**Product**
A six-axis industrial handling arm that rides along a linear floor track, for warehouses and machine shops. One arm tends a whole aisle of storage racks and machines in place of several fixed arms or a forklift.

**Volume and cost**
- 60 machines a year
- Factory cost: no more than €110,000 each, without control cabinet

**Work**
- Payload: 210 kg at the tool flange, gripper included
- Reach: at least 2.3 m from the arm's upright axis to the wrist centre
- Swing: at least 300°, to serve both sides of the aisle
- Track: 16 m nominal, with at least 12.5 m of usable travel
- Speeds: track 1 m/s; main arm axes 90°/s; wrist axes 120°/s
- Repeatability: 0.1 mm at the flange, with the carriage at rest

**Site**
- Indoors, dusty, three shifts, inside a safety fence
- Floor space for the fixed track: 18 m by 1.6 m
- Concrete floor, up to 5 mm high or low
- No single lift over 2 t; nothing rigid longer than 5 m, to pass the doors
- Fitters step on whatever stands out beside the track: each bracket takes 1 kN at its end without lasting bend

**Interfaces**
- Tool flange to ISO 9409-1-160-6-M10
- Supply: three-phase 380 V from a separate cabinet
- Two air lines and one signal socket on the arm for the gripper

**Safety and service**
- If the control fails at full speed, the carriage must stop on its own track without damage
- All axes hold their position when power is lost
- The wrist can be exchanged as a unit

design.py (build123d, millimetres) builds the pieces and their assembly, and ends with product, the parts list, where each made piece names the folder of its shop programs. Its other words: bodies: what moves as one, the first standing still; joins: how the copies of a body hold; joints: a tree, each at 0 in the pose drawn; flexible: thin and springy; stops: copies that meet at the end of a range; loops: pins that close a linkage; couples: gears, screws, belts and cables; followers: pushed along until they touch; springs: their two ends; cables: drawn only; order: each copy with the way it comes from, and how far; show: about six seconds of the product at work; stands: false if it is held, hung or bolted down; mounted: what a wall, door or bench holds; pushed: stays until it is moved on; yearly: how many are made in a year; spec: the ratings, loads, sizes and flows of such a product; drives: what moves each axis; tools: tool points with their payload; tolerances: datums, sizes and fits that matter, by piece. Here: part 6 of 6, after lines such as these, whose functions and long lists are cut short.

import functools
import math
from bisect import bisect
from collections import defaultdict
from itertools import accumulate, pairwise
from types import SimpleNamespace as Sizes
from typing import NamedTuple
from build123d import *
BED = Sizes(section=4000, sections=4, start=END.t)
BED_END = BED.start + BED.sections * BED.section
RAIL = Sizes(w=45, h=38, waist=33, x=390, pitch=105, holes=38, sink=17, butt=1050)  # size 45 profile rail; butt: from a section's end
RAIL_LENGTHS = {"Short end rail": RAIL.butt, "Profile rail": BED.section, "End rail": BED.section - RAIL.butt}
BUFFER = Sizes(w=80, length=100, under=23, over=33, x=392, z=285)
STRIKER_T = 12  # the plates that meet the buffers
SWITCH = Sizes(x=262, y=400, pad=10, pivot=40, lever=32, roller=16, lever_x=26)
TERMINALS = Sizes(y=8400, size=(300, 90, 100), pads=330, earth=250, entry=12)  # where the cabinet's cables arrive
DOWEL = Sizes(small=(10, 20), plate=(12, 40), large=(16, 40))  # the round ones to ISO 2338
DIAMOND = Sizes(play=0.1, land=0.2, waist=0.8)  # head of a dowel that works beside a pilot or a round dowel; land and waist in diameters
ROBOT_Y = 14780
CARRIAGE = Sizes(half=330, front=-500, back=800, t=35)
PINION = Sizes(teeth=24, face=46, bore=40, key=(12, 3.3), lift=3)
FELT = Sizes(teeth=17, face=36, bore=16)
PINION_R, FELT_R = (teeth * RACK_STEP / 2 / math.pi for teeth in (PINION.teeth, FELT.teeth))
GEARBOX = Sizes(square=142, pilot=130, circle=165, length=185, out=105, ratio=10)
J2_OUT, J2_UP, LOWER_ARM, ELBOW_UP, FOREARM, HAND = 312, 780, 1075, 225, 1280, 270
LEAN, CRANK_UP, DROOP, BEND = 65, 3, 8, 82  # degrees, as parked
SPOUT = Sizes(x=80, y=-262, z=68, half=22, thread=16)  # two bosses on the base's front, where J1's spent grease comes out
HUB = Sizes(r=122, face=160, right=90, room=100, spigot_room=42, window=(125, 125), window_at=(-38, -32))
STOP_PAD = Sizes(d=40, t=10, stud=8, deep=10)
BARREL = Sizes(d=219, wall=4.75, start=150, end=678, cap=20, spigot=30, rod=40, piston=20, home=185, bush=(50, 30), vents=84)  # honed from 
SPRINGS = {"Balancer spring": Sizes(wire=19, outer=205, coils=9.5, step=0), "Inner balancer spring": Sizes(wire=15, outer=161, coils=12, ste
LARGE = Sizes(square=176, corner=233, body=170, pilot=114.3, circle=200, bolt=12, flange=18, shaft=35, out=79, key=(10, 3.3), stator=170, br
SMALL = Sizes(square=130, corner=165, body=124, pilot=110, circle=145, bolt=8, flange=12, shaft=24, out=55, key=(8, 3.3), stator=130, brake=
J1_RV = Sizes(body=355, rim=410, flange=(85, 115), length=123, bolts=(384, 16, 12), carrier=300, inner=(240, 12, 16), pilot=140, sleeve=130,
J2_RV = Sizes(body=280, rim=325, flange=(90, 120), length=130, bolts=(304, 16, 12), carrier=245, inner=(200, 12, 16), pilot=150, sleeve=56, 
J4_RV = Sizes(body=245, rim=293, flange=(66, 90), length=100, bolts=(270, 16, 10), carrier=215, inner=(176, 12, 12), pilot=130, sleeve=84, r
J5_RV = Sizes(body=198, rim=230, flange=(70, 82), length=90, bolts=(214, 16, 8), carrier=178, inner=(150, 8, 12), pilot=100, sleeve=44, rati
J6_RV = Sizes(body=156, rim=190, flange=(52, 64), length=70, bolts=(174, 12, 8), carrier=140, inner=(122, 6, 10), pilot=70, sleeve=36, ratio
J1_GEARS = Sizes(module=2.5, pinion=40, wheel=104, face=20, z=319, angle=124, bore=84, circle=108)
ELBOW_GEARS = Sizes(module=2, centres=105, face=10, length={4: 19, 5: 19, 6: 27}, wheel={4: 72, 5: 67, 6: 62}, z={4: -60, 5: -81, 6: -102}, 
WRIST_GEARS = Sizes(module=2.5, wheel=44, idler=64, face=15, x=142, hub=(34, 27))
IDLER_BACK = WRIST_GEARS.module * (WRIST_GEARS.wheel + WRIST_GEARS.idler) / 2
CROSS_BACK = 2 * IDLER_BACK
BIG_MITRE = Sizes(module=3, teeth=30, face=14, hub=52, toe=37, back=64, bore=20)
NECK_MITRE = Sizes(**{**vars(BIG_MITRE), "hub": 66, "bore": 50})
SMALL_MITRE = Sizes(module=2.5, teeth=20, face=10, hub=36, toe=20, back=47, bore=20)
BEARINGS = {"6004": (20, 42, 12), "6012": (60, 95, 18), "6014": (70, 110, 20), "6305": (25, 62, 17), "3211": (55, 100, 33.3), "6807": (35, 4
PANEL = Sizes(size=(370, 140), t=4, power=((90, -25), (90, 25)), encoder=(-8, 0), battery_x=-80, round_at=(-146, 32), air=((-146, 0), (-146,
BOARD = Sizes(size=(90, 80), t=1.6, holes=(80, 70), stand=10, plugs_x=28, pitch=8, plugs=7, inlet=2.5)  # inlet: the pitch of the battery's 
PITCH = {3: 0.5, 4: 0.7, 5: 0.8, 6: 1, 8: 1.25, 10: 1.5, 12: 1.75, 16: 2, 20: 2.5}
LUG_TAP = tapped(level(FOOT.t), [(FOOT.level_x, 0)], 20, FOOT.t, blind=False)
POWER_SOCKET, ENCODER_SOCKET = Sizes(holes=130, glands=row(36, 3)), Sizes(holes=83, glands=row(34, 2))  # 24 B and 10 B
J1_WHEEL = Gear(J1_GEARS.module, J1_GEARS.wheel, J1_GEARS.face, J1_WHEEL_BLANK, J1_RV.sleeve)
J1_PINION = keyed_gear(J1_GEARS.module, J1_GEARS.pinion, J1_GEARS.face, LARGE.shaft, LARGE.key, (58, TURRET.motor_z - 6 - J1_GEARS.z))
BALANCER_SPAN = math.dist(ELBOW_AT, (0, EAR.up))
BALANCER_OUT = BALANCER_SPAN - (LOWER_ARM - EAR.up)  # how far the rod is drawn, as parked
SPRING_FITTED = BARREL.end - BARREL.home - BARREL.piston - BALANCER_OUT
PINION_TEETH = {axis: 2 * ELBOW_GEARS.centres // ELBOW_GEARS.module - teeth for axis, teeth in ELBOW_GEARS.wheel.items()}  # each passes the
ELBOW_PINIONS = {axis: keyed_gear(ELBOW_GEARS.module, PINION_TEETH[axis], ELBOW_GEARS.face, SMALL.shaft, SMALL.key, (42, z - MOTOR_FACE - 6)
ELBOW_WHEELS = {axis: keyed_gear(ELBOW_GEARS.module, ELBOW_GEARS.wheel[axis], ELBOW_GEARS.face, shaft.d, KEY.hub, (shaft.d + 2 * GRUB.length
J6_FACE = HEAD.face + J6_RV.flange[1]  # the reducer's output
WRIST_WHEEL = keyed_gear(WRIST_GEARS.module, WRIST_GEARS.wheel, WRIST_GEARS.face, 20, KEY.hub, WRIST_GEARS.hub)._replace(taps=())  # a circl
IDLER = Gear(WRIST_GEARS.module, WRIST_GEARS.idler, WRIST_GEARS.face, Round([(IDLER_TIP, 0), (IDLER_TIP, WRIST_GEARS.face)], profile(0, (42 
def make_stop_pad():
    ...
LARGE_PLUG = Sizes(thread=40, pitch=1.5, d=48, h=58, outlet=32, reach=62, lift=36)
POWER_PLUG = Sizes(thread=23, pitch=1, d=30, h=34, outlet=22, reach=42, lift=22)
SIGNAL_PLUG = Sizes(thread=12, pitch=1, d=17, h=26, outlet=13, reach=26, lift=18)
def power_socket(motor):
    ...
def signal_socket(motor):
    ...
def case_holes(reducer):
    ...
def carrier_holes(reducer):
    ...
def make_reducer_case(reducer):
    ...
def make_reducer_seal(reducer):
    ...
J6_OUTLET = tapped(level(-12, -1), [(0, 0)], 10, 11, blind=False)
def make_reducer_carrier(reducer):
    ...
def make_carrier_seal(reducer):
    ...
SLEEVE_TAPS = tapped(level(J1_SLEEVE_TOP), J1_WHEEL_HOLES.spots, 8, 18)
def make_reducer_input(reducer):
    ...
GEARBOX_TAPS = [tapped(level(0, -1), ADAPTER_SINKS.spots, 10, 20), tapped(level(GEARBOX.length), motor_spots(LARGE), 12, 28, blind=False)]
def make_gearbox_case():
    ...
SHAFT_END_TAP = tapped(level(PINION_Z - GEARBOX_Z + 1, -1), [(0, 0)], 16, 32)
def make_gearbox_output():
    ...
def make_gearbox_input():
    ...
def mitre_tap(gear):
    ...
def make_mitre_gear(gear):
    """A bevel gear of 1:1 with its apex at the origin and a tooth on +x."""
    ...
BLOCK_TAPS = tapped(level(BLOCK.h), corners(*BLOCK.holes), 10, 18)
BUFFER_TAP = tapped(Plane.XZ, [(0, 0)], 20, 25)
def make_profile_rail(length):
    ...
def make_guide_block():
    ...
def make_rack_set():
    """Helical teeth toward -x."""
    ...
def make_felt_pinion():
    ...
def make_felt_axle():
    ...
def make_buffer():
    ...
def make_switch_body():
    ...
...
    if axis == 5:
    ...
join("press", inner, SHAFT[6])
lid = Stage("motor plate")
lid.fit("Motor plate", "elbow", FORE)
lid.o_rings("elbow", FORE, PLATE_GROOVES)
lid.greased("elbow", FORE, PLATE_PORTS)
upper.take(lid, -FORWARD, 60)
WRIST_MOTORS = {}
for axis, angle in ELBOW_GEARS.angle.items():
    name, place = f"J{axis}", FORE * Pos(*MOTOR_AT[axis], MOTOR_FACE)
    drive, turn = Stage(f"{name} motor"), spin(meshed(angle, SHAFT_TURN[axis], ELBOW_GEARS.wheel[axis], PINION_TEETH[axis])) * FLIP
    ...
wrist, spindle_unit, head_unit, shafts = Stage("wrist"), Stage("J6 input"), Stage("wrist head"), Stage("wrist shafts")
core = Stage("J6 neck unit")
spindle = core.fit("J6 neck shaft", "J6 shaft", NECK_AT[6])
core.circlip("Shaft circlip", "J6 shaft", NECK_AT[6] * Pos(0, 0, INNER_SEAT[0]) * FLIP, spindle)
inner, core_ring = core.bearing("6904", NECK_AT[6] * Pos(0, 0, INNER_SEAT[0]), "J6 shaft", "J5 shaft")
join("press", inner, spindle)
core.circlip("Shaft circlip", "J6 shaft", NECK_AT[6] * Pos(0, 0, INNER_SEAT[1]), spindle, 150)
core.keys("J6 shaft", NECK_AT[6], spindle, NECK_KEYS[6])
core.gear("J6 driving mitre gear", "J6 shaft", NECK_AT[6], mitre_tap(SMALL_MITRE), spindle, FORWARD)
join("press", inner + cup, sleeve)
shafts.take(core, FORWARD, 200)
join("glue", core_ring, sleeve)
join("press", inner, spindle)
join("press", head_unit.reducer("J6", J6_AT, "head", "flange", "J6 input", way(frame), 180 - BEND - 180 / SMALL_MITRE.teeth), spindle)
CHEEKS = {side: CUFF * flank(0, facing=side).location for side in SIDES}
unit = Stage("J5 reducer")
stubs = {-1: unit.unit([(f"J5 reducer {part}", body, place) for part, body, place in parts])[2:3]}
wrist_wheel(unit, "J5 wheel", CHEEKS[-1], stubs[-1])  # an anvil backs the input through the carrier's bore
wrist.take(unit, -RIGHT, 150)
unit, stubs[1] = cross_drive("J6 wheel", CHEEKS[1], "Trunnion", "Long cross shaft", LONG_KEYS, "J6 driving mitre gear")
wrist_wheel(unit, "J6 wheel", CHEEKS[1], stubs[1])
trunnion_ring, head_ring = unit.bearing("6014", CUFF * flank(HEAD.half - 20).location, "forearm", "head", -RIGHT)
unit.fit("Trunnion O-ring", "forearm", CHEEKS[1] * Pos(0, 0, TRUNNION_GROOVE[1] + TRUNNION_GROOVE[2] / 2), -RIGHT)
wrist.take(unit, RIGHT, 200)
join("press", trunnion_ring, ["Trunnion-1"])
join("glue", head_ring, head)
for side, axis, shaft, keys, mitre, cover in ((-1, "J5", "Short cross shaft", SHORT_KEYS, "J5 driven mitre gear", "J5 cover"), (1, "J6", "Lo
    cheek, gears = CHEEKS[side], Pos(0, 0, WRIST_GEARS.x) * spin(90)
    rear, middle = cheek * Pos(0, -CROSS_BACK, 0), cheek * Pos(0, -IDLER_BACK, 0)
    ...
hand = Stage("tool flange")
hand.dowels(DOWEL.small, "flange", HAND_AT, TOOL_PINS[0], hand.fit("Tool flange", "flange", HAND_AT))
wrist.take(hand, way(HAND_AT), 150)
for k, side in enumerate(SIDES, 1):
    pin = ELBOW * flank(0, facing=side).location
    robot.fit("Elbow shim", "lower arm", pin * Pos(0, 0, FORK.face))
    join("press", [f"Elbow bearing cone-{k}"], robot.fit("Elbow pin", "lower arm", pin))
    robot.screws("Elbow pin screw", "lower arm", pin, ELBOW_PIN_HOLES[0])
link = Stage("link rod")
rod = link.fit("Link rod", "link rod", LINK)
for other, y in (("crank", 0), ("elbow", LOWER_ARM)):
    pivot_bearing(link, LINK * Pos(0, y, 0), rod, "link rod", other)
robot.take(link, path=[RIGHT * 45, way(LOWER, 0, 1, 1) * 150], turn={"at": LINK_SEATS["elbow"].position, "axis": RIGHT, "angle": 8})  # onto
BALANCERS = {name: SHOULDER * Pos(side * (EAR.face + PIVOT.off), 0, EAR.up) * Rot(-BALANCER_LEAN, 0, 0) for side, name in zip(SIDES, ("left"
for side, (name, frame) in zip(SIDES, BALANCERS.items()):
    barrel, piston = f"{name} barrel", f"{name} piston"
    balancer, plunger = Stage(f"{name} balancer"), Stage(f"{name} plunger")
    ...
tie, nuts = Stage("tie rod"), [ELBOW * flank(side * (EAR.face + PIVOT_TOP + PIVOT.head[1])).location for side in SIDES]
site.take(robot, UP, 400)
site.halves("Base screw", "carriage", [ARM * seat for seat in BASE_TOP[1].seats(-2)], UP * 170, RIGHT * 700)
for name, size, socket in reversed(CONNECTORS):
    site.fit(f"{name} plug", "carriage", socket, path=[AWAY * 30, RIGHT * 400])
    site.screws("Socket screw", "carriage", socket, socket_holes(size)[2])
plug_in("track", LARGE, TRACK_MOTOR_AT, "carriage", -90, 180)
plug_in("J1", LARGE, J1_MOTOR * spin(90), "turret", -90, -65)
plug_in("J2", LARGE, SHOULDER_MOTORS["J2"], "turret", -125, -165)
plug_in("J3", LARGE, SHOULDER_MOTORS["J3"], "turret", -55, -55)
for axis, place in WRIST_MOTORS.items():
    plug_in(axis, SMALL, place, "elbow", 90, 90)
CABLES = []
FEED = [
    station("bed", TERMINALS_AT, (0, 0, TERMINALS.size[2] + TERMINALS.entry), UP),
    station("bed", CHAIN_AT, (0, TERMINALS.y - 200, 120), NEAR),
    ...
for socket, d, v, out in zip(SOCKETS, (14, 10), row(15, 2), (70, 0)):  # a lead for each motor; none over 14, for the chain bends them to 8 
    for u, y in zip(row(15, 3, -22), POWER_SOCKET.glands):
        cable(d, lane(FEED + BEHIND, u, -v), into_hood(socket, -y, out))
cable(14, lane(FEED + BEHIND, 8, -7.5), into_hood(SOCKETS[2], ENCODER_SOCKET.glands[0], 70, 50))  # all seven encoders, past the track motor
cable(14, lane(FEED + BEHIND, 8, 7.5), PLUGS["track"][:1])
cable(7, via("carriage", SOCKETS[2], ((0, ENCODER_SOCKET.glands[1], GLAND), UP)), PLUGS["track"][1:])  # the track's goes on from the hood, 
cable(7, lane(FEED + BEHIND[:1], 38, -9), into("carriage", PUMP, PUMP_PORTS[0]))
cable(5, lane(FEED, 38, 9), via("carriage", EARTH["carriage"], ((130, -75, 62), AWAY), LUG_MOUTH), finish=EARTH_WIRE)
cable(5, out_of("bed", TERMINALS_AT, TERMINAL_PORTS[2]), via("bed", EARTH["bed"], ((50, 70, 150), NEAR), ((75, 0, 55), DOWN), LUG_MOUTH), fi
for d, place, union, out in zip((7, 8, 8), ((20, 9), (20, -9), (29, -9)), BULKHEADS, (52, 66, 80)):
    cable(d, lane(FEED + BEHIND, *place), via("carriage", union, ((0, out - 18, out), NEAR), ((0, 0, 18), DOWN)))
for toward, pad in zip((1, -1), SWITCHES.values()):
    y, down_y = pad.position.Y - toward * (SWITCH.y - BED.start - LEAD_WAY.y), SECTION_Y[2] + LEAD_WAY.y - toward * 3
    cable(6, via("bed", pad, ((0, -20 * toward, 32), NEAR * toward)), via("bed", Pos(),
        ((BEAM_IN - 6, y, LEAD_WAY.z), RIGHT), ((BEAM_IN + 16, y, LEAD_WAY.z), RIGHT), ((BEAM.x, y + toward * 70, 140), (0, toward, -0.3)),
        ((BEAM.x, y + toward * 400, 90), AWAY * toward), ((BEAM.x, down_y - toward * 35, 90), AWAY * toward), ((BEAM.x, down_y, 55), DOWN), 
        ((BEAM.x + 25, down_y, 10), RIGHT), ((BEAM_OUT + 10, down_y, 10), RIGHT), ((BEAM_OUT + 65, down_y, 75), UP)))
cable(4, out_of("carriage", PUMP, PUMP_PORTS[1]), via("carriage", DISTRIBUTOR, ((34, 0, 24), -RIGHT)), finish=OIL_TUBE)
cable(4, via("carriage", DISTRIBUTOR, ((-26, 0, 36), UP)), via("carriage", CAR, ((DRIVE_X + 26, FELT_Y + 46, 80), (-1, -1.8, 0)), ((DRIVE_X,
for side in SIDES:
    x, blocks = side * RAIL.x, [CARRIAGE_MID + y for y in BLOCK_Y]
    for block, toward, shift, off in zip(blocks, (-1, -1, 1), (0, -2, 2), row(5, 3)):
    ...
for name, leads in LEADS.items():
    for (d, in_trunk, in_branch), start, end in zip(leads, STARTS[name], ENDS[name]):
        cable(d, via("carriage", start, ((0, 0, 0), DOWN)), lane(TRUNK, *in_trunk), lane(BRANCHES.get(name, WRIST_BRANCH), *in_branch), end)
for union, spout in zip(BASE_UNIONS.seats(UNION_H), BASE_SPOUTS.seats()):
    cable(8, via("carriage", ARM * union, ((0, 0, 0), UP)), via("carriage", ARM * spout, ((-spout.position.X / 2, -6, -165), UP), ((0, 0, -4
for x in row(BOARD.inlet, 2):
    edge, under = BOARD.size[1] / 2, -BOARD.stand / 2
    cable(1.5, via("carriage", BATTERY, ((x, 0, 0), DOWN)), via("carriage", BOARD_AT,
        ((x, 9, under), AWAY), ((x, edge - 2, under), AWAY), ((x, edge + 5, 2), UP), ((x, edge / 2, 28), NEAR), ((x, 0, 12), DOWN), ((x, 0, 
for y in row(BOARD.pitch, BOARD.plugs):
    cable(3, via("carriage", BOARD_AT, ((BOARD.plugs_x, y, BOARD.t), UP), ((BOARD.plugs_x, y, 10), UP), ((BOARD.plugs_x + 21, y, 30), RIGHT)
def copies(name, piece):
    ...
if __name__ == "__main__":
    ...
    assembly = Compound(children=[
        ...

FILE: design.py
        *copies("Shoulder reducer case", make_reducer_case(J2_RV)),  # Shoulder reducer case
        *copies("Shoulder reducer carrier", make_reducer_carrier(J2_RV)),  # Shoulder reducer carrier
        *copies("Shoulder reducer input", make_reducer_input(J2_RV)),  # Shoulder reducer input
        *copies("Shoulder reducer O-ring", make_reducer_seal(J2_RV)),  # Shoulder reducer O-ring
        *copies("Shoulder reducer face O-ring", make_carrier_seal(J2_RV)),  # Shoulder reducer face O-ring
        *copies("J4 reducer case", make_reducer_case(J4_RV)),  # J4 reducer case
        *copies("J4 reducer carrier", make_reducer_carrier(J4_RV)),  # J4 reducer carrier
        *copies("J4 reducer input", make_reducer_input(J4_RV)),  # J4 reducer input
        *copies("J4 reducer O-ring", make_reducer_seal(J4_RV)),  # J4 reducer O-ring
        *copies("J4 reducer face O-ring", make_carrier_seal(J4_RV)),  # J4 reducer face O-ring
        *copies("J5 reducer case", make_reducer_case(J5_RV)),  # J5 reducer case
        *copies("J5 reducer carrier", make_reducer_carrier(J5_RV)),  # J5 reducer carrier
        *copies("J5 reducer input", make_reducer_input(J5_RV)),  # J5 reducer input
        *copies("J5 reducer O-ring", make_reducer_seal(J5_RV)),  # J5 reducer O-ring
        *copies("J5 reducer face O-ring", make_carrier_seal(J5_RV)),  # J5 reducer face O-ring
        *copies("J6 reducer case", make_reducer_case(J6_RV)),  # J6 reducer case
        *copies("J6 reducer carrier", make_reducer_carrier(J6_RV)),  # J6 reducer carrier
        *copies("J6 reducer input", make_reducer_input(J6_RV)),  # J6 reducer input
        *copies("J6 reducer O-ring", make_reducer_seal(J6_RV)),  # J6 reducer O-ring
        *copies("Gearbox case", make_gearbox_case()),  # Gearbox case
        *copies("Gearbox output", make_gearbox_output()),  # Gearbox output
        *copies("Gearbox input", make_gearbox_input()),  # Gearbox input
        *copies("J5 driving mitre gear", make_mitre_gear(NECK_MITRE)),  # J5 driving mitre gear
        *copies("J5 driven mitre gear", make_mitre_gear(BIG_MITRE)),  # J5 driven mitre gear
        *copies("J6 driving mitre gear", make_mitre_gear(SMALL_MITRE)),  # J6 driving mitre gear
        *copies("J6 driven mitre gear", make_mitre_gear(SMALL_MITRE)),  # J6 driven mitre gear
        *copies("Profile rail", make_profile_rail(BED.section)),  # Profile rail

        *copies("End rail", make_profile_rail(RAIL_LENGTHS["End rail"])),  # End rail
        *copies("Short end rail", make_profile_rail(RAIL.butt)),  # Short end rail
        *copies("Guide block", make_guide_block()),  # Guide block
        *copies("Rack set", make_rack_set()),  # Rack set
        *copies("Felt pinion", make_felt_pinion()),  # Felt pinion
        *copies("Felt pinion axle", make_felt_axle()),  # Felt pinion axle
        *copies("Buffer", make_buffer()),  # Buffer
        *copies("Stop pad", make_stop_pad()),  # Stop pad
        *copies("Limit switch", make_switch_body()),  # Limit switch
        *copies("Limit switch lever", make_switch_lever()),  # Limit switch lever
        *copies("Oil pump", make_footed_box((154, 60), (110, 110, 90), PUMP_HOLES, PUMP_PORTS)),  # Oil pump
        *copies("Oil tank", make_oil_tank()),  # Oil tank
        *copies("Oil distributor", make_footed_box((100, 24), (68, 24, 36), DISTRIBUTOR_HOLES)),  # Oil distributor
        *copies("Energy chain fixed run", make_chain_run(False)),  # Energy chain fixed run
        *copies("Energy chain moving run", make_chain_run(True)),  # Energy chain moving run
        *copies("Panel socket", make_panel_socket(ENCODER_SOCKET)),  # Panel socket
        *copies("Panel plug", make_panel_plug(ENCODER_SOCKET)),  # Panel plug
        *copies("Motor panel socket", make_panel_socket(POWER_SOCKET)),  # Motor panel socket
        *copies("Motor panel plug", make_panel_plug(POWER_SOCKET)),  # Motor panel plug
        *copies("Terminal box", make_footed_box((350, 80), TERMINALS.size, TERMINAL_HOLES, TERMINAL_PORTS)),  # Terminal box
        *copies("Battery case", make_footed_box((30, 92), (64, 68, 20), BATTERY_HOLES)),  # Battery case
        *copies("Signal socket", make_bulkhead()),  # Signal socket
        *copies("Air union", make_bulkhead()),  # Air union
        *copies("User outlet", make_footed_box((78, 24), (48, 28, 30), OUTLET_HOLES, OUTLET_PORTS)),  # User outlet
    ])


# ======== The product ========

S235, S355, SHEET, IRON, DUCTILE = "mild steel S235", "structural steel S355", "steel DC01", "cast iron", "ductile iron"
ALUMINIUM, CAST_ALLOY, GEAR_STEEL, ALLOY_STEEL, BEARING_STEEL = "aluminium 6061-T6", "aluminium A356", "case-hardening steel 16MnCr5", "alloy steel 42CrMo4", "bearing steel 100Cr6"
CREAM, YELLOW, DARK, BLACK = "#d9d8c4 paint", "#e8c012 paint", "#303236 paint", "black paint"
STEEL, BLACKENED, ZINC, NICKEL, RUBBER = "ground steel", "blackened steel", "zinc steel", "nickel", "black rubber"
LARGE_MOTOR = "AC servo motor 176 square, 400 V 5 kW 20 A, 24 N m, 80 N m peak, 4500 rpm, with shaft seal, thermistor, 24 V brake of 60 N m and absolute encoder"
SMALL_MOTOR = "AC servo motor 130 square, 400 V 2.5 kW 8.3 A, 10 N m, 32 N m peak, 4500 rpm, with shaft seal, thermistor, 24 V brake of 24 N m and absolute encoder"
J1_REDUCER = f"hollow cycloidal reducer with main bearings and seals, {J1_RV.ratio} to 1, 3900 N m"
J2_REDUCER = f"cycloidal reducer with main bearings and seals, {J2_RV.ratio} to 1, 4900 N m"
J4_REDUCER = f"hollow cycloidal reducer with main bearings and seals, {J4_RV.ratio} to 1, 1470 N m, tilting moment 7000 N m"
J5_REDUCER = f"cycloidal reducer with main bearings and seals, {J5_RV.ratio} to 1, 1400 N m"
J6_REDUCER = f"cycloidal reducer with main bearings and seals, {J6_RV.ratio} to 1, 800 N m"
TRACK_GEARBOX = f"planetary gearbox size 142, {GEARBOX.ratio} to 1, 450 N m"
BIG_PAIR = "lapped pair of hardened mitre gears, module 3, 30 teeth, bores 50 and 20 with keyway and set screw thread"
SMALL_PAIR = "lapped pair of hardened mitre gears, module 2.5, 20 teeth, bores 20 with keyway and set screw thread"
ENERGY_CHAIN = "gliding energy chain 170 x 45, radius 120, 85 links of 91, with end brackets and strain relief combs"
GUIDE = "profile rail and carriage 45, long, butted set of 1050 + 3 x 4000 + 2950, 95 kN"
OILER = "felt oiling pinion on its axle, module 5, 17 teeth"
LIMIT_SWITCH = "roller lever limit switch with return spring, 24 V 2 A"
OIL_PUMP = "electric oil pump with 1 litre tank, 24 V 20 W"
CONNECTOR = "heavy-duty connector 10 B, keyed socket and screw-locked hood, 42 contacts, 250 V 10 A"
MOTOR_CONNECTOR = "modular heavy-duty connector 24 B, coded socket and screw-locked hood, five two-pole power modules, a brake module and earth, 1000 V 70 A"


def made(folder, material, finish):
    return {"folder": folder, "material": material, "finish": finish}


def standard(name, finish=BLACKENED):
    """Screws on the arm and carriage are class 12.9 and set with thread locker, which also seals through holes."""
    return {"bought": name, "finish": finish}


def bought(name, finish, grams, material="steel", threads=()):
    return {"bought": name, "finish": finish, "material": material, "grams": grams, **({"threads": threads} if threads else {})}


def circlip(name, grams):
    return {**bought(name, BLACKENED, grams, "spring steel"), "flexible": True}


def diamond_pin(d, length, grams):
    return bought(f"hardened diamond locating pin {d} m6 x {length}, head {d - DIAMOND.play:g} x {length / 2:g}, lands {DIAMOND.land * d:g}", STEEL, grams)


def ground_gear(gear, grams):
    """These run at 14 to 22 m/s in rooms filled with the reducers' semi-fluid grease, so their flanks are ground after hardening; a gear maker bores them to order."""
    name = f"case-hardened and ground spur gear, ISO 1328 grade 5, module {gear.module:g}, {gear.teeth} teeth, face {gear.face}, bore {gear.bore:.0f}"
    return bought(name, STEEL, grams, GEAR_STEEL, [hole for tap in gear.taps for hole in tap.threads()])


def race(kind, name, grams):
    return bought("{}, {} x {} x {}".format(kind, *BEARINGS[name]), STEEL, grams, BEARING_STEEL)


def thread(male, d, start, end, pitch=None):
    return [{"male": male, "d": d, "pitch": pitch or PITCH[d], "from": [0, 0, start], "to": [0, 0, end]}]


def socket_thread(face, plug, length):
    return [{"male": True, "d": plug.thread, "pitch": plug.pitch, "from": face.origin, "to": face.offset(length).origin}]


def hinge(name, on, moves, frame, axis=None, **words):
    return {"name": name, "type": "hinge", "on": on, "moves": moves, "at": frame.position, "axis": axis or way(frame), **words}


def rotor(name, on, frame, axis=None):
    return hinge(name, on, name, frame, axis)


def couple(follows, drive, ratio, follower, driver, **words):
    return {"follows": follows, "drive": drive, "ratio": ratio, "between": [follower, driver], **words}


STROKE = [BED.start + BUFFER.length + STRIKER_T - ROBOT_Y - CARRIAGE.front, BED_END - BUFFER.length - STRIKER_T - ROBOT_Y - CARRIAGE.back]

product = {
    "name": "Six-axis handling arm on a floor track",
    "yearly": 60,
    "pieces": {
        "Side beam": made("side_beam", S235, CREAM),
        "Cross member": made("cross_member", S235, CREAM),
        "Rail seat": made("rail_seat", S235, CREAM),
        "Mirrored rail seat": made("mirrored_rail_seat", S235, CREAM),
        "Plain rail seat": made("plain_rail_seat", S235, CREAM),
        "Mirrored plain rail seat": made("mirrored_plain_rail_seat", S235, CREAM),
        "Rack seat": made("rack_seat", S235, CREAM),
        "Deck panel": made("deck_panel", S235, CREAM),
        "Deck pad": made("deck_pad", S235, CREAM),
        "Joining bracket": made("joining_bracket", S235, CREAM),
        "Cover bracket": made("cover_bracket", S235, CREAM),
        "Switch pad": made("switch_pad", S235, CREAM),
        "Tray pad": made("tray_pad", S235, CREAM),
        "Tray flange": made("tray_flange", S235, CREAM),
        "Tray arm": made("tray_arm", S235, CREAM),
        "Gusset": made("gusset", S235, CREAM),
        "Chain arm": made("chain_arm", S235, CREAM),
        "Pedestal foot": made("pedestal_foot", S235, CREAM),
        "Pedestal wall": made("pedestal_wall", S235, CREAM),
        "Pedestal top": made("pedestal_top", S235, CREAM),
        "Floor plate": made("floor_plate", S235, DARK),
        "Foot shim": made("foot_shim", S235, BLACKENED),
        "Trip cam": made("trip_cam", S235, BLACKENED),
        "Gearbox flange": made("gearbox_flange", S235, BLACKENED),
        "Carriage plate": made("carriage_plate", S355, CREAM),
        "Side bracket": made("side_bracket", S355, CREAM),
        "Striker": made("striker", S355, CREAM),
        "Corner tab": made("corner_tab", S355, CREAM),
        "End plate": made("end_plate", S355, CREAM),
        "Foot lug": {**made("foot_lug", S355, CREAM), "threads": LUG_TAP.threads()},
        "Left rail cover": made("left_rail_cover", SHEET, CREAM),
        "Right rail cover": made("right_rail_cover", SHEET, CREAM),
        "Rack cover": made("rack_cover", SHEET, CREAM),
        "Tray side": made("tray_side", SHEET, CREAM),
        "Glide rail": made("glide_rail", "galvanised steel DX51D", ZINC),
        "Base": made("base", IRON, DARK),
        "Turret": made("turret", IRON, YELLOW),
        "Lower arm": made("lower_arm", IRON, YELLOW),
        "Crank": made("crank", DUCTILE, YELLOW),
        "Link rod": made("link_rod", DUCTILE, YELLOW),
        "Elbow housing": made("elbow_housing", DUCTILE, YELLOW),
        "Forearm": made("forearm", CAST_ALLOY, YELLOW),
        "Wrist housing": made("wrist_housing", CAST_ALLOY, YELLOW),
        "Wrist head": made("wrist_head", CAST_ALLOY, YELLOW),
        "Cable pipe": made("cable_pipe", "steel C45", STEEL),
        "Pipe liner": made("pipe_liner", "PA12", "white plastic"),
        "Connector panel": made("connector_panel", S235, ZINC),
        "Battery board": made("battery_board", "FR4", "green plastic"),
        "Shoulder cover": made("shoulder_cover", ALUMINIUM, YELLOW),
        "Motor plate": made("motor_plate", ALUMINIUM, YELLOW),
        "Seal plate": made("seal_plate", ALUMINIUM, "aluminium"),
        "J5 cover": made("wrist_cover", ALUMINIUM, BLACK),
        "J6 cover": made("wrist_cover", ALUMINIUM, YELLOW),
        "Track pinion": made("track_pinion", GEAR_STEEL, STEEL),
        "J4 tube": made("j4_tube", ALLOY_STEEL, STEEL),
        "J5 tube": made("j5_tube", ALLOY_STEEL, STEEL),
        "J6 shaft": made("j6_shaft", ALLOY_STEEL, STEEL),
        "J5 wheel shaft": made("j5_wheel_shaft", ALLOY_STEEL, STEEL),
        "J6 wheel shaft": made("j6_wheel_shaft", ALLOY_STEEL, STEEL),
        "J5 neck shaft": made("j5_neck_shaft", ALLOY_STEEL, STEEL),
        "J6 neck shaft": made("j6_neck_shaft", ALLOY_STEEL, STEEL),
        "Short cross shaft": made("short_cross_shaft", ALLOY_STEEL, STEEL),
        "Long cross shaft": made("long_cross_shaft", ALLOY_STEEL, STEEL),
        "J6 input shaft": made("j6_input_shaft", ALLOY_STEEL, STEEL),
        "Idler pin": made("idler_pin", ALLOY_STEEL, STEEL),
        "Link pin": made("link_pin", ALLOY_STEEL, STEEL),
        "Link pin washer": made("link_pin_washer", "steel C45", BLACKENED),
        "Pivot pin": made("pivot_pin", ALLOY_STEEL, BLACKENED),
        "Pivot spacer": made("pivot_spacer", "steel C45", BLACKENED),
        "Elbow pin": made("elbow_pin", ALLOY_STEEL, YELLOW),
        "Elbow spacer": made("elbow_spacer", "steel C45", BLACKENED),
        "Presser ring": made("presser_ring", "steel C45", BLACKENED),
        "Trunnion": made("trunnion", "steel C45", STEEL),
        "Bearing cartridge": made("bearing_cartridge", "steel C45", STEEL),
        "Tool flange": made("tool_flange", "steel C45", BLACKENED),
        "Gear spacer": made("gear_spacer", "steel C45", BLACKENED),
        "Elbow shim": made("elbow_shim", SHEET, BLACKENED),
        "Wrist gasket": made("wrist_gasket", "rubber NBR", RUBBER),
        "Balancer barrel": made("balancer_barrel", S355, YELLOW),
        "Balancer cap": made("balancer_cap", S355, YELLOW),
        "Balancer dome": made("balancer_dome", ALUMINIUM, YELLOW),
        "Balancer piston": made("balancer_piston", ALUMINIUM, "dark grey anodised aluminium"),
        "Balancer rod": made("balancer_rod", "hardened shaft steel", "chrome"),
        "Balancer eye": made("balancer_eye", "steel C45", YELLOW),
        "Balancer spring": made("balancer_spring", "spring steel", BLACKENED),
        "Inner balancer spring": made("inner_balancer_spring", "spring steel", BLACKENED),
        "Rail screw": standard("ISO4762 M12x35"),
        "Rack screw": standard("ISO4762 M12x50"),
        "Pinion screw": standard("ISO4762 M16x25"),
        "Earth screw": standard("ISO4762 M5x8", ZINC),
        "Switch screw": standard("ISO4762 M5x12"),
        "Joining bolt": standard("ISO4762 M12x45"),
        "Side bracket screw": standard("ISO4762 M16x45"),
        "Block screw": standard("ISO4762 M10x35"),
        "Gearbox screw": standard("ISO4762 M10x25"),
        "Gearbox flange screw": standard("ISO4762 M12x40"),
        "Large motor screw": standard("ISO4762 M12x35"),
        "Unit screw": standard("ISO4762 M6x16"),
        "Tray arm screw": standard("ISO4762 M8x16"),
        "Pedestal screw": standard("ISO4762 M20x55"),
        "Chain screw": standard("ISO7380 M5x12"),
        "Centre gear screw": standard("ISO4762 M8x40"),
        "J1 case screw": standard("ISO4762 M12x50"),
        "J1 carrier screw": standard("ISO4762 M16x55"),
        "Socket screw": standard("ISO4762 M4x8"),
        "Board screw": standard("ISO4762 M3x6"),
        "Shoulder case screw": standard("ISO4762 M12x55"),
        "Shoulder carrier screw": standard("ISO4762 M16x140"),
        "Shoulder cover screw": standard("ISO4762 M10x30"),
        "J4 carrier screw": standard("ISO4762 M12x110"),
        "Forearm screw": standard("ISO4762 M10x45"),
        "Wrist case screw": standard("ISO4762 M8x30"),
        "J5 carrier screw": standard("ISO4762 M12x100"),
        "Cartridge screw": standard("ISO4762 M5x20"),
        "Wrist cover screw": standard("ISO4762 M6x20"),
        "Tool flange screw": standard("ISO4762 M10x25"),
        "Motor plate screw": standard("ISO4762 M10x35"),
        "Small motor screw": standard("ISO4762 M8x25"),
        "Elbow pin screw": standard("ISO4762 M10x35"),
        "Pivot screw": standard("ISO4762 M16x90"),
        "Link pin screw": standard("ISO4762 M12x25"),
        "Piston screw": standard("ISO4762 M20x50"),
        "Base screw": standard("ISO4762 M20x65"),
        "Bed bolt": standard("ISO4762 M16x65", ZINC),
        "Cover screw": standard("ISO7380 M5x8", ZINC),
        "Glide rail screw": standard("ISO7380 M5x12", ZINC),
        "Panel screw": standard("ISO7380 M6x12", ZINC),
        "Barrel screw": standard("ISO7380 M10x20", ZINC),
        "Cam screw": standard("ISO10642 M6x25"),
        "Link flange screw": standard("ISO10642 M6x16"),
        "Presser screw": standard("ISO10642 M6x25"),
        "Cover bracket screw": standard("ISO10642 M6x16", ZINC),
        "Buffer screw": bought("countersunk socket screw DIN 7991 M20x45", ZINC, 140, threads=thread(True, 20, -10, -45)),
        "Levelling screw": standard("ISO4017 M20x60", ZINC),
        "Levelling nut": standard("ISO4032 M20", ZINC),
        "Bed nut": standard("ISO4032 M16", ZINC),
        "Joining nut": standard("ISO4032 M12"),
        "Bulkhead nut": bought("panel nut M16x1.5", NICKEL, 8, "brass", thread(False, 16, 0, 5, 1.5)),
        "Eye stud": standard("ROD M20x60"),
        "Tie rod": standard("ROD M16x710"),
        "Tie rod nut": standard("ISO4032 M16"),
        "Dowel 10x20": diamond_pin(*DOWEL.small, 10),
        "Dowel 12x40": standard("ISO2338 12x40", STEEL),
        "Dowel 12x60": standard("ISO2338 12x60", STEEL),
        "Dowel 16x40": standard("ISO2338 16x40", STEEL),
        "Diamond dowel 12x40": diamond_pin(*DOWEL.plate, 29),
        "Diamond dowel 16x40": diamond_pin(*DOWEL.large, 51),
        "Anchor": bought("chemical floor anchor M16x190 with washer and nut", ZINC, 150),
        "Grease nipple": bought("grease nipple M6, DIN 71412 A, straight", ZINC, 3.1, ZINC, thread(True, 6, -GREASE_NIPPLE_DEEP, 0)),
        "Relief valve": bought("breather with relief valve M10, 0.2 bar", BLACK, 45, "aluminium 6061-T6", thread(True, 10, 0, -10)),
        "Hose union": bought("straight push-in union M10 for 8 mm hose, 10 bar", NICKEL, 18, "brass", thread(True, 10, 0, -8)),
        "Grease outlet": bought("push-in bulkhead union M16 for 8 mm hose, with screw cap, 10 bar", NICKEL, 70, "brass", thread(True, 16, 0, -SPOUT.thread)),
        "Standoff": bought("hexagon standoff M3 x 10, male-female", "brass", 2, "brass", thread(True, 3, 0, -PANEL.t) + thread(False, 3, BOARD.stand, 3)),
        "Parallel key": bought("parallel key DIN6885 A 6 x 6 x 25, steel C45", STEEL, 6.7, "steel C45"),
        "Short parallel key": bought("parallel key DIN6885 A 6 x 6 x 16, steel C45", STEEL, 4.2, "steel C45"),
        "Eye circlip": circlip("bore circlip DIN 472 80 x 2.5, groove 83.5 x 2.65", 24),
        "Neck circlip": circlip("bore circlip DIN 472 100 x 3, groove 103.5 x 3.15", 43),
        "Shaft circlip": circlip("shaft circlip DIN 471 20 x 1.2, groove 19 x 1.3", 1.3),
        "Sleeve circlip": circlip("shaft circlip DIN 471 55 x 2, groove 52 x 2.15", 11),
        "Hub screw": standard("ISO4026 M5x8"),
        "Drain plug": standard("ISO4026 M10x10"),
        "Jack plug": standard("ISO4026 M16x16", YELLOW),
        "Gearbox flange washer": standard("ISO7089 M12", ZINC),
        "Forearm washer": standard("ISO7089 M10", ZINC),  # 300 HV
        "Pinion washer": bought("large or penny washer ISO7093 M16, 50 x 3, zinc steel", ZINC, 41),
        "J5 shim ring": bought("precision shim ring 35 x 40 x 2, steel", STEEL, 4.5),
        "J6 shim ring": bought("shim ring 20 x 28 x 1, steel, DIN 988", STEEL, 2.4),
        "Sealing plug": bought("ball expander 7 x 7.5 for a drilled hole", ZINC, 2),
        "Earth lug": bought("bare ring terminal 6 mm2, M5", "tin", 2.2, "copper"),
        "Harness clamp": bought("rubber-lined P-clamp DIN 3016, 30 mm, 15 wide, M6", ZINC, 20),
        "Trunk clamp": bought("rubber-lined P-clamp DIN 3016, 43 mm, 15 wide, M6", ZINC, 27),
        "Lead clamp": bought("rubber-lined P-clamp DIN 3016, 21 mm, 15 wide, M6", ZINC, 15),
        "Oil tube clip": bought("nylon cable clamp 8.5 mm, 12 wide, M5", "black plastic", 1.2, "PA6"),
        "Beam grommet": bought("rubber sleeve grommet for a 16 mm hole", RUBBER, 1.5, "rubber NBR"),
        "Cheek grommet": bought("split rubber sleeve grommet for a 40 mm hole", RUBBER, 25, "rubber NBR"),
        "Fork grommet": bought("split rubber sleeve grommet for a 70 mm hole", RUBBER, 88, "rubber NBR"),
        "Large motor O-ring": standard("ORING 120x2", RUBBER),
        "Small motor O-ring": standard("ORING 115x2", RUBBER),
        "Shoulder cover O-ring": standard("ORING 335x2", RUBBER),
        "Motor plate O-ring": standard("ORING 313x2", RUBBER),
        "Trunnion O-ring": bought("O-ring 150 x 2, nbr, stretched onto its groove", RUBBER, 2, "rubber NBR"),
        "Forearm O-ring": standard("ORING 115x2.5", RUBBER),
        "Bearing 6004 inner": race("sealed deep groove ball bearing 6004-2RS C3", "6004", 27),
        "Bearing 6004 outer": race("sealed deep groove ball bearing 6004-2RS C3", "6004", 42),
        "Bearing 6012 inner": race("deep groove ball bearing 6012 C3", "6012", 190),
        "Bearing 6012 outer": race("deep groove ball bearing 6012 C3", "6012", 225),
        "Bearing 6014 inner": race("sealed deep groove ball bearing 6014-2RS C3", "6014", 270),
        "Bearing 6014 outer": race("sealed deep groove ball bearing 6014-2RS C3", "6014", 330),
        "Bearing 6305 inner": race("deep groove ball bearing 6305 C3", "6305", 90),
        "Bearing 6305 outer": race("deep groove ball bearing 6305 C3", "6305", 140),
        "Bearing 6807 inner": race("thin deep groove ball bearing 6807 C3", "6807", 13),
        "Bearing 6807 outer": race("thin deep groove ball bearing 6807 C3", "6807", 16),
        "Bearing 3211 inner": race("sealed double row angular contact bearing 3211-2RS C3", "3211", 430),
        "Bearing 3211 outer": race("sealed double row angular contact bearing 3211-2RS C3", "3211", 520),
        "Bearing 6904 inner": race("sealed thin ball bearing 6904-2RS C3", "6904", 16),
        "Bearing 6904 outer": race("sealed thin ball bearing 6904-2RS C3", "6904", 21),
        "Bearing 22208 inner": race("spherical roller bearing 22208, shielded", "22208", 230),
        "Bearing 22208 outer": race("spherical roller bearing 22208, shielded", "22208", 300),
        "Bearing RB12025 inner": race("sealed crossed roller bearing RB12025UU", "RB12025", 1100),
        "Bearing RB12025 outer": race("sealed crossed roller bearing RB12025UU", "RB12025", 1520),
        "Bearing HK2016 inner": bought("drawn cup needle bearing HK2016, 20 x 26 x 16", STEEL, 8.55, BEARING_STEEL),
        "Bearing HK2016 outer": bought("drawn cup needle bearing HK2016, 20 x 26 x 16", STEEL, 10.45),
        "Elbow bearing cup": bought("taper roller bearing 32210, 50 x 90 x 24.75", STEEL, 201, BEARING_STEEL),
        "Elbow bearing cone": bought("taper roller bearing 32210, 50 x 90 x 24.75", STEEL, 409, BEARING_STEEL),
        "Pipe seal": bought("rotary shaft seal 75 x 100 x 10, type AS, nbr", RUBBER, 65, "rubber NBR"),
        "Elbow seal": bought("rotary shaft seal 60 x 90 x 8, type AS, nbr", RUBBER, 55, "rubber NBR"),
        "J5 tube seal": bought("rotary shaft seal 40 x 47 x 4, type G, nbr", RUBBER, 4, "rubber NBR"),
        "J6 shaft seal": bought("rotary shaft seal 20 x 26 x 4, type G, nbr", RUBBER, 2, "rubber NBR"),
        "Rod bush": bought("sintered bronze bush 40 x 50 x 30", "bronze", 145, "sintered bronze"),
        "Rod wiper": bought("rod wiper 40 x 50 x 5, nbr", RUBBER, 6, "rubber NBR"),
        "Guide band": {**bought("split PTFE guide band 9.7 x 2.5, 650 long", "brown plastic", 35, "PTFE"), "flexible": True},
        "Large motor stator": bought(LARGE_MOTOR, BLACK, 14500),
        "Large motor rotor": bought(LARGE_MOTOR, STEEL, 6200),
        "Large motor brake": bought(LARGE_MOTOR, BLACK, 4300, threads=socket_thread(power_socket(LARGE), LARGE_PLUG, 10)),
        "Large motor encoder": bought(LARGE_MOTOR, "#5a1414 plastic", 500, "PBT-GF30", socket_thread(signal_socket(LARGE), SIGNAL_PLUG, 8)),
        "Small motor stator": bought(SMALL_MOTOR, BLACK, 6300),
        "Small motor rotor": bought(SMALL_MOTOR, STEEL, 2500),
        "Small motor brake": bought(SMALL_MOTOR, BLACK, 2000, threads=socket_thread(power_socket(SMALL), POWER_PLUG, 10)),
        "Small motor encoder": bought(SMALL_MOTOR, "#5a1414 plastic", 300, "PBT-GF30", socket_thread(signal_socket(SMALL), SIGNAL_PLUG, 8)),
        "Power plug": bought("keyed M23 angle plug, 3 phases, earth and brake, 630 V 30 A", BLACK, 130, "zinc", thread(False, 23, 0, 11, 1)),
        "Large power plug": bought("keyed M40 angle plug, 3 phases, earth and brake, 630 V 75 A", BLACK, 480, "zinc", thread(False, 40, 0, 11, 1.5)),
        "Encoder plug": bought("keyed M12 angle plug, 8 pins, 30 V 2 A", BLACK, 25, "zinc", thread(False, 12, 0, 11, 1)),
        "J1 reducer case": bought(J1_REDUCER, BLACKENED, 30000),
        "J1 reducer carrier": bought(J1_REDUCER, BLACKENED, 36000, threads=carrier_holes(J1_RV).threads()),
        "J1 reducer input": bought(J1_REDUCER, STEEL, 4500, threads=SLEEVE_TAPS.threads()),
        "J1 reducer O-ring": bought(J1_REDUCER, RUBBER, 3, "rubber NBR"),
        "J1 reducer face O-ring": bought(J1_REDUCER, RUBBER, 2, "rubber NBR"),
        "Shoulder reducer case": bought(J2_REDUCER, BLACKENED, 21000),
        "Shoulder reducer carrier": bought(J2_REDUCER, BLACKENED, 33000),
        "Shoulder reducer input": bought(J2_REDUCER, STEEL, 2200),
        "Shoulder reducer O-ring": bought(J2_REDUCER, RUBBER, 3, "rubber NBR"),
        "Shoulder reducer face O-ring": bought(J2_REDUCER, RUBBER, 2, "rubber NBR"),
        "J4 reducer case": bought(J4_REDUCER, BLACKENED, 11000, threads=case_holes(J4_RV).threads()),
        "J4 reducer carrier": bought(J4_REDUCER, BLACKENED, 23000),
        "J4 reducer input": bought(J4_REDUCER, STEEL, 2800),
        "J4 reducer O-ring": bought(J4_REDUCER, RUBBER, 2, "rubber NBR"),
        "J4 reducer face O-ring": bought(J4_REDUCER, RUBBER, 2, "rubber NBR"),
        "J5 reducer case": bought(J5_REDUCER, BLACKENED, 3900),
        "J5 reducer carrier": bought(J5_REDUCER, BLACKENED, 13500),
        "J5 reducer input": bought(J5_REDUCER, STEEL, 1050),
        "J5 reducer O-ring": bought(J5_REDUCER, RUBBER, 2, "rubber NBR"),
        "J5 reducer face O-ring": bought(J5_REDUCER, RUBBER, 2, "rubber NBR"),
        "J6 reducer case": bought(J6_REDUCER, STEEL, 1900),
        "J6 reducer carrier": bought(J6_REDUCER, BLACKENED, 6200, threads=carrier_holes(J6_RV).threads() + J6_OUTLET.threads()),
        "J6 reducer input": bought(J6_REDUCER, STEEL, 500),
        "J6 reducer O-ring": bought(J6_REDUCER, RUBBER, 2, "rubber NBR"),
        "Gearbox case": bought(TRACK_GEARBOX, "grey paint", 10500, threads=GEARBOX_TAPS[0].threads() + GEARBOX_TAPS[1].threads()),
        "Gearbox output": bought(TRACK_GEARBOX, STEEL, 6000, threads=SHAFT_END_TAP.threads()),
        "Gearbox input": bought(TRACK_GEARBOX, STEEL, 1500),
        "Centre gear": ground_gear(J1_WHEEL, 8400),
        "J1 pinion": ground_gear(J1_PINION, 1730),
        "J4 pinion": ground_gear(ELBOW_PINIONS[4], 715),
        "J5 pinion": ground_gear(ELBOW_PINIONS[5], 655),
        "J6 pinion": ground_gear(ELBOW_PINIONS[6], 605),
        "J4 wheel": ground_gear(ELBOW_WHEELS[4], 1165),
        "J5 wheel": ground_gear(ELBOW_WHEELS[5], 1100),
        "J6 wheel": ground_gear(ELBOW_WHEELS[6], 1005),
        "Wrist idler": ground_gear(IDLER, 2190),
        "Wrist wheel": ground_gear(WRIST_WHEEL, 1120),
        "J5 driving mitre gear": bought(BIG_PAIR, STEEL, 490, GEAR_STEEL, mitre_tap(NECK_MITRE).threads()),
        "J5 driven mitre gear": bought(BIG_PAIR, STEEL, 560, GEAR_STEEL, mitre_tap(BIG_MITRE).threads()),
        "J6 driving mitre gear": bought(SMALL_PAIR, STEEL, 120, GEAR_STEEL, mitre_tap(SMALL_MITRE).threads()),
        "J6 driven mitre gear": bought(SMALL_PAIR, STEEL, 120, GEAR_STEEL, mitre_tap(SMALL_MITRE).threads()),
        "Profile rail": bought(GUIDE, BLACKENED, 41600, BEARING_STEEL),
        "End rail": bought(GUIDE, BLACKENED, 30700, BEARING_STEEL),
        "Short end rail": bought(GUIDE, BLACKENED, 10900, BEARING_STEEL),
        "Guide block": bought(GUIDE, STEEL, 3600, BEARING_STEEL, BLOCK_TAPS.threads()),
        "Rack set": bought("matched set of helical racks, module 5, quality 6, hardened and ground, 49 x 39, 1000 + 7 x 2000 + 1000", BLACKENED, 196000, "steel C45"),
        "Felt pinion": bought(OILER, "white felt", 80, "felt"),
        "Felt pinion axle": bought(OILER, STEEL, 190, threads=thread(True, 12, 0, CARRIAGE.t)),
        "Buffer": bought("cellular polyurethane buffer 80 x 56 x 100, 1.1 kJ, M20 insert", RUBBER, 420, "TPU", BUFFER_TAP.threads()),
        "Stop pad": bought("polyurethane stop buffer 40 x 10 with M8 stud", RUBBER, 30, "TPU", thread(True, STOP_PAD.stud, 0, 1 - STOP_PAD.deep)),
        "Limit switch": bought(LIMIT_SWITCH, "light grey paint", 230, "zinc"),
        "Limit switch lever": bought(LIMIT_SWITCH, BLACKENED, 35),
        "Oil pump": bought(OIL_PUMP, "black plastic", 1900, "PA6-GF30"),
        "Oil tank": bought(OIL_PUMP, "clear", 1100, "PC"),
        "Oil distributor": bought("progressive oil distributor, 7 outlets", "brass", 450, "brass"),
        "Energy chain fixed run": bought(ENERGY_CHAIN, "black plastic", 16000, "PA6-GF30"),
        "Energy chain moving run": bought(ENERGY_CHAIN, "black plastic", 6200, "PA6-GF30"),
        "Panel socket": bought(CONNECTOR, "grey paint", 180, "aluminium A380", socket_holes(ENCODER_SOCKET)[1].threads()),
        "Panel plug": bought(CONNECTOR, "grey paint", 260, "aluminium A380"),
        "Motor panel socket": bought(MOTOR_CONNECTOR, "grey paint", 380, "aluminium A380", socket_holes(POWER_SOCKET)[1].threads()),
        "Motor panel plug": bought(MOTOR_CONNECTOR, "grey paint", 520, "aluminium A380"),
        "Terminal box": bought("terminal box 300 x 90 x 100 with cable glands and earth stud, 500 V 76 A, IP65", "light grey paint", 2400, "aluminium A380"),
        "Battery case": bought("battery holder with lid, 4 x AA, 6 V", "black plastic", 125, "ABS"),
        "Signal socket": bought("keyed round panel socket M16, 12 pins, 24 V 2 A", NICKEL, 40, "brass", thread(True, 16, 0, -16, 1.5)),
        "Air union": bought("push-in bulkhead union M16 for 8 mm hose, 10 bar", NICKEL, 40, "brass", thread(True, 16, 0, -16, 1.5)),
        "User outlet": bought("outlet block, one signal socket and two air ports", BLACK, 140, "aluminium 6061-T6"),
    },

    "bodies": dict(BODIES),
    "joins": JOINS,
    "tolerances": {"together": [["Carriage plate", "Side bracket"]]},
    "joints": [
        {"name": "track", "type": "slide", "on": "bed", "moves": "carriage", "at": CAR.position, "axis": AWAY, "range": STROKE},
        hinge("J1", "carriage", "turret", J1_AT, range=[-185, 185]),  # more than a turn, so the controller alone bounds it; the robot works inside a fence
        hinge("J2", "turret", "lower arm", SHOULDER * Pos(-HUB.face, 0, 0), RIGHT, range=[0, 136]),
        hinge("J3", "turret", "crank", SHOULDER * Pos(HUB.face, 0, 0), RIGHT, range=[-87, 136]),  # in all; at each angle of J2 the controller, and then the pads on the lower arm, keep the link off its dead centres
        hinge("elbow", "lower arm", "elbow", ELBOW, RIGHT),
        hinge("link rod", "crank", "link rod", LINK),
        hinge("J4", "elbow", "forearm", J4_AT, range=[-360, 360]),
        hinge("J5", "forearm", "head", CUFF, RIGHT, range=[-125 - BEND, 125 - BEND]),
        hinge("J6", "head", "flange", HAND_AT * Pos(0, 0, J6_FACE), range=[-360, 360]),
        *[rotor(f"{name} barrel", "turret", frame, RIGHT) for name, frame in BALANCERS.items()],
        *[{"name": f"{name} piston", "type": "slide", "on": f"{name} barrel", "moves": f"{name} piston", "at": point(frame, 0, 0, BARREL.end), "axis": way(frame), "range": [-BALANCER_OUT - 1, 32]} for name, frame in BALANCERS.items()],
        *[hinge(f"{end} lever", "bed", f"{end} lever", pad * Pos(0, 0, SWITCH.pad + SWITCH.pivot), RIGHT, range=[-70, 70]) for end, pad in SWITCHES.items()],
        rotor("pinion", "carriage", PINION_AT),
        rotor("felt", "carriage", FELT_AT),
        rotor("track rotor", "carriage", TRACK_MOTOR_AT),
        rotor("centre gear", "turret", J1_AT),
        rotor("J1 rotor", "turret", J1_MOTOR),
        *[rotor(f"{axis} rotor", "turret", place, RIGHT) for axis, place in SHOULDER_MOTORS.items()],
        *[rotor(f"{axis} rotor", "elbow", place, FORWARD) for axis, place in WRIST_MOTORS.items()],
        rotor("J4 shaft", "forearm", FORE),
        *[rotor(f"{axis} shaft", "elbow", FORE) for axis in ("J5", "J6")],
        *[rotor(f"{axis} {part}", "forearm", CHEEKS[side] * Pos(0, -back, WRIST_GEARS.x)) for side, axis in ((-1, "J5"), (1, "J6")) for part, back in (("wheel", 0), ("idler", IDLER_BACK), ("cross shaft", CROSS_BACK))],
        rotor("J6 input", "head", HAND_AT),
    ],
    "loops": [
        {"between": ["link rod", "elbow"], "at": point(LINK, 0, LOWER_ARM, 0), "axis": RIGHT},
        *[{"between": [f"{name} piston", "lower arm"], "at": point(frame, 0, 0, BALANCER_SPAN), "axis": RIGHT} for name, frame in BALANCERS.items()],
    ],
    "stops": [{"joint": "track", "at": STROKE[0], "between": ["Striker-2", "Buffer-1"]}, {"joint": "track", "at": STROKE[1], "between": ["Striker-1", "Buffer-4"]}],
    "couples": [
        couple("pinion", "track", -math.degrees(1 / PINION_R), "Track pinion-1", "Rack set-1"),
        couple("felt", "pinion", -PINION.teeth / FELT.teeth, "Felt pinion-1", "Track pinion-1"),
        couple("track rotor", "pinion", GEARBOX.ratio, "Gearbox input-1", "Gearbox output-1", unit=True),
        couple("centre gear", "J1", J1_RV.ratio, "J1 reducer input-1", "J1 reducer carrier-1", unit=True),
        couple("J1 rotor", "centre gear", -J1_GEARS.wheel / J1_GEARS.pinion, "J1 pinion-1", "Centre gear-1"),
        couple("J2 rotor", "J2", J2_RV.ratio, "Shoulder reducer input-1", "Shoulder reducer carrier-1", unit=True),
        couple("J3 rotor", "J3", J2_RV.ratio, "Shoulder reducer input-2", "Shoulder reducer carrier-2", unit=True),
        couple("J4 shaft", "J4", J4_RV.ratio - 1, "J4 reducer input-1", "J4 reducer carrier-1", unit=True),  # counted from the turning case
        couple("J4 rotor", "J4 shaft", -ELBOW_GEARS.wheel[4] / PINION_TEETH[4] * J4_RV.ratio / (J4_RV.ratio - 1), "J4 pinion-1", "J4 wheel-1"),
        couple("J5 wheel", "J5", J5_RV.ratio, "J5 reducer input-1", "J5 reducer carrier-1", unit=True),
        couple("J6 input", "J6", J6_RV.ratio, "J6 reducer input-1", "J6 reducer carrier-1", unit=True),
        couple("J6 wheel", "J6 input", -1, "J6 driving mitre gear-2", "J6 driven mitre gear-1"),
        *[couple(f"{axis} idler", f"{axis} wheel", -WRIST_GEARS.wheel / WRIST_GEARS.idler, f"Wrist idler-{k}", f"Wrist wheel-{k}") for k, axis in enumerate(("J5", "J6"), 1)],
        *[couple(f"{axis} cross shaft", f"{axis} idler", -WRIST_GEARS.idler / WRIST_GEARS.wheel, f"Wrist wheel-{k + 2}", f"Wrist idler-{k}") for k, axis in enumerate(("J5", "J6"), 1)],
        couple("J5 shaft", "J5 cross shaft", 1, "J5 driving mitre gear-1", "J5 driven mitre gear-1"),
        couple("J6 shaft", "J6 cross shaft", 1, "J6 driving mitre gear-1", "J6 driven mitre gear-2"),
        *[couple(f"J{axis} rotor", f"J{axis} shaft", -ELBOW_GEARS.wheel[axis] / PINION_TEETH[axis], f"J{axis} pinion-1", f"J{axis} wheel-1") for axis in (5, 6)],
    ],
    "followers": [{"joint": f"{end} lever", "between": [*BODIES[f"{end} lever"], f"Trip cam-{k}"], "pushed": True} for k, end in enumerate(SWITCHES, 1)],  # the switch's own spring brings the lever back
    "springs": [
        {"copy": f"{piece}-{k}", "from": [f"{name} piston", point(frame, 0, 0, BARREL.end - SPRING_FITTED + spring.step)], "to": [f"{name} barrel", point(frame, 0, 0, BARREL.end - spring.step)]}
        for piece, spring in SPRINGS.items()
        for k, (name, frame) in enumerate(BALANCERS.items(), 1)
    ],
    "drives": [  # the lesser of the reducer's rating and motor x ratio less losses; J6 turns with J4 as well
        {"joint": axis, "by": list(MOTORS[axis]), "rated": rated, "peak": peak, "speed": speed, "brake": True, **({"with": other} if other else {})}
        for axis, rated, peak, speed, other in (("track", 3500, 11000, 1250, None), ("J1", 3900, 9800, 120, None), ("J2", 4900, 12250, 105, None), ("J3", 4900, 12250, 110, None), ("J4", 1400, 3400, 140, None), ("J5", 1380, 3000, 140, "J4"), ("J6", 780, 2000, 220, "J5"))
    ],
    # J2 holds 2,800 N m at most with payload: the link rod hands the forearm's moment to J3, and the balancers take the rest.
    "tools": [{"on": "Tool flange-1", "at": point(HAND_AT, 0, 0, HAND), "payload_kg": 210}],
    # Supply, all from the cabinet (3 x 380 V, 63 A breaker, a fuse for each rail) through the energy chain:
    #   drives, 400 V: one for each motor; track, J1, J2 and J3 20 A (67 A peak) on 4 mm2, J4, J5 and J6 8.3 A (27 A peak) on 1.5 mm2
    #   the motors are wound for 1.2 N m/A, 326 V at 4500 rpm; their kW are the mean over a cycle, and full torque at top speed is short-time duty
    #   brakes, 24 V 8 A: a pair in each motor's power lead, switched by the safety relay, which also takes the drives' torque off at a stop
    #   encoders, 5 V 2 A from the drives; 6 V from the battery case, fused at 100 mA on the battery board, keeps the counts of all seven
    #   control, 24 V 4 A: oil pump on an output, both limit switches on safety inputs, the user's signals to the outlet at the elbow
    #   earth: 6 mm2 from the terminal box's stud to the bed and to the pedestal; a core in each power lead to its motor and the link that carries it
    "cables": CABLES,
    "order": site.steps,
    "show": [
        {"move": {"track": -1200, "J2": 55, "J3": -10, "J5": 10}, "seconds": 1.8},
        {"move": {"track": -2000, "J1": 90, "J2": 100, "J3": 12, "J5": -12, "J6": 90}, "seconds": 1.2},
        {"move": {"J2": 65, "J3": -25, "J5": -65}, "seconds": 0.8},
        {"move": {"track": -3300, "J1": -95, "J4": 180, "J5": -99, "J6": -90}, "seconds": 2},
        {"move": {"J2": 90, "J3": -20, "J5": -94}, "seconds": 0.8},
    ],
    "stands": False,
    "mounted": MOUNTED,
    "spec": {
        "grams": 7_340_000,
        "volts": 380,
        "mates": [["Tool flange-1", "PCD 160"]],
        "loads": [{"on": "Tool flange-1", "newtons": 2060, "way": DOWN}],
    },
}
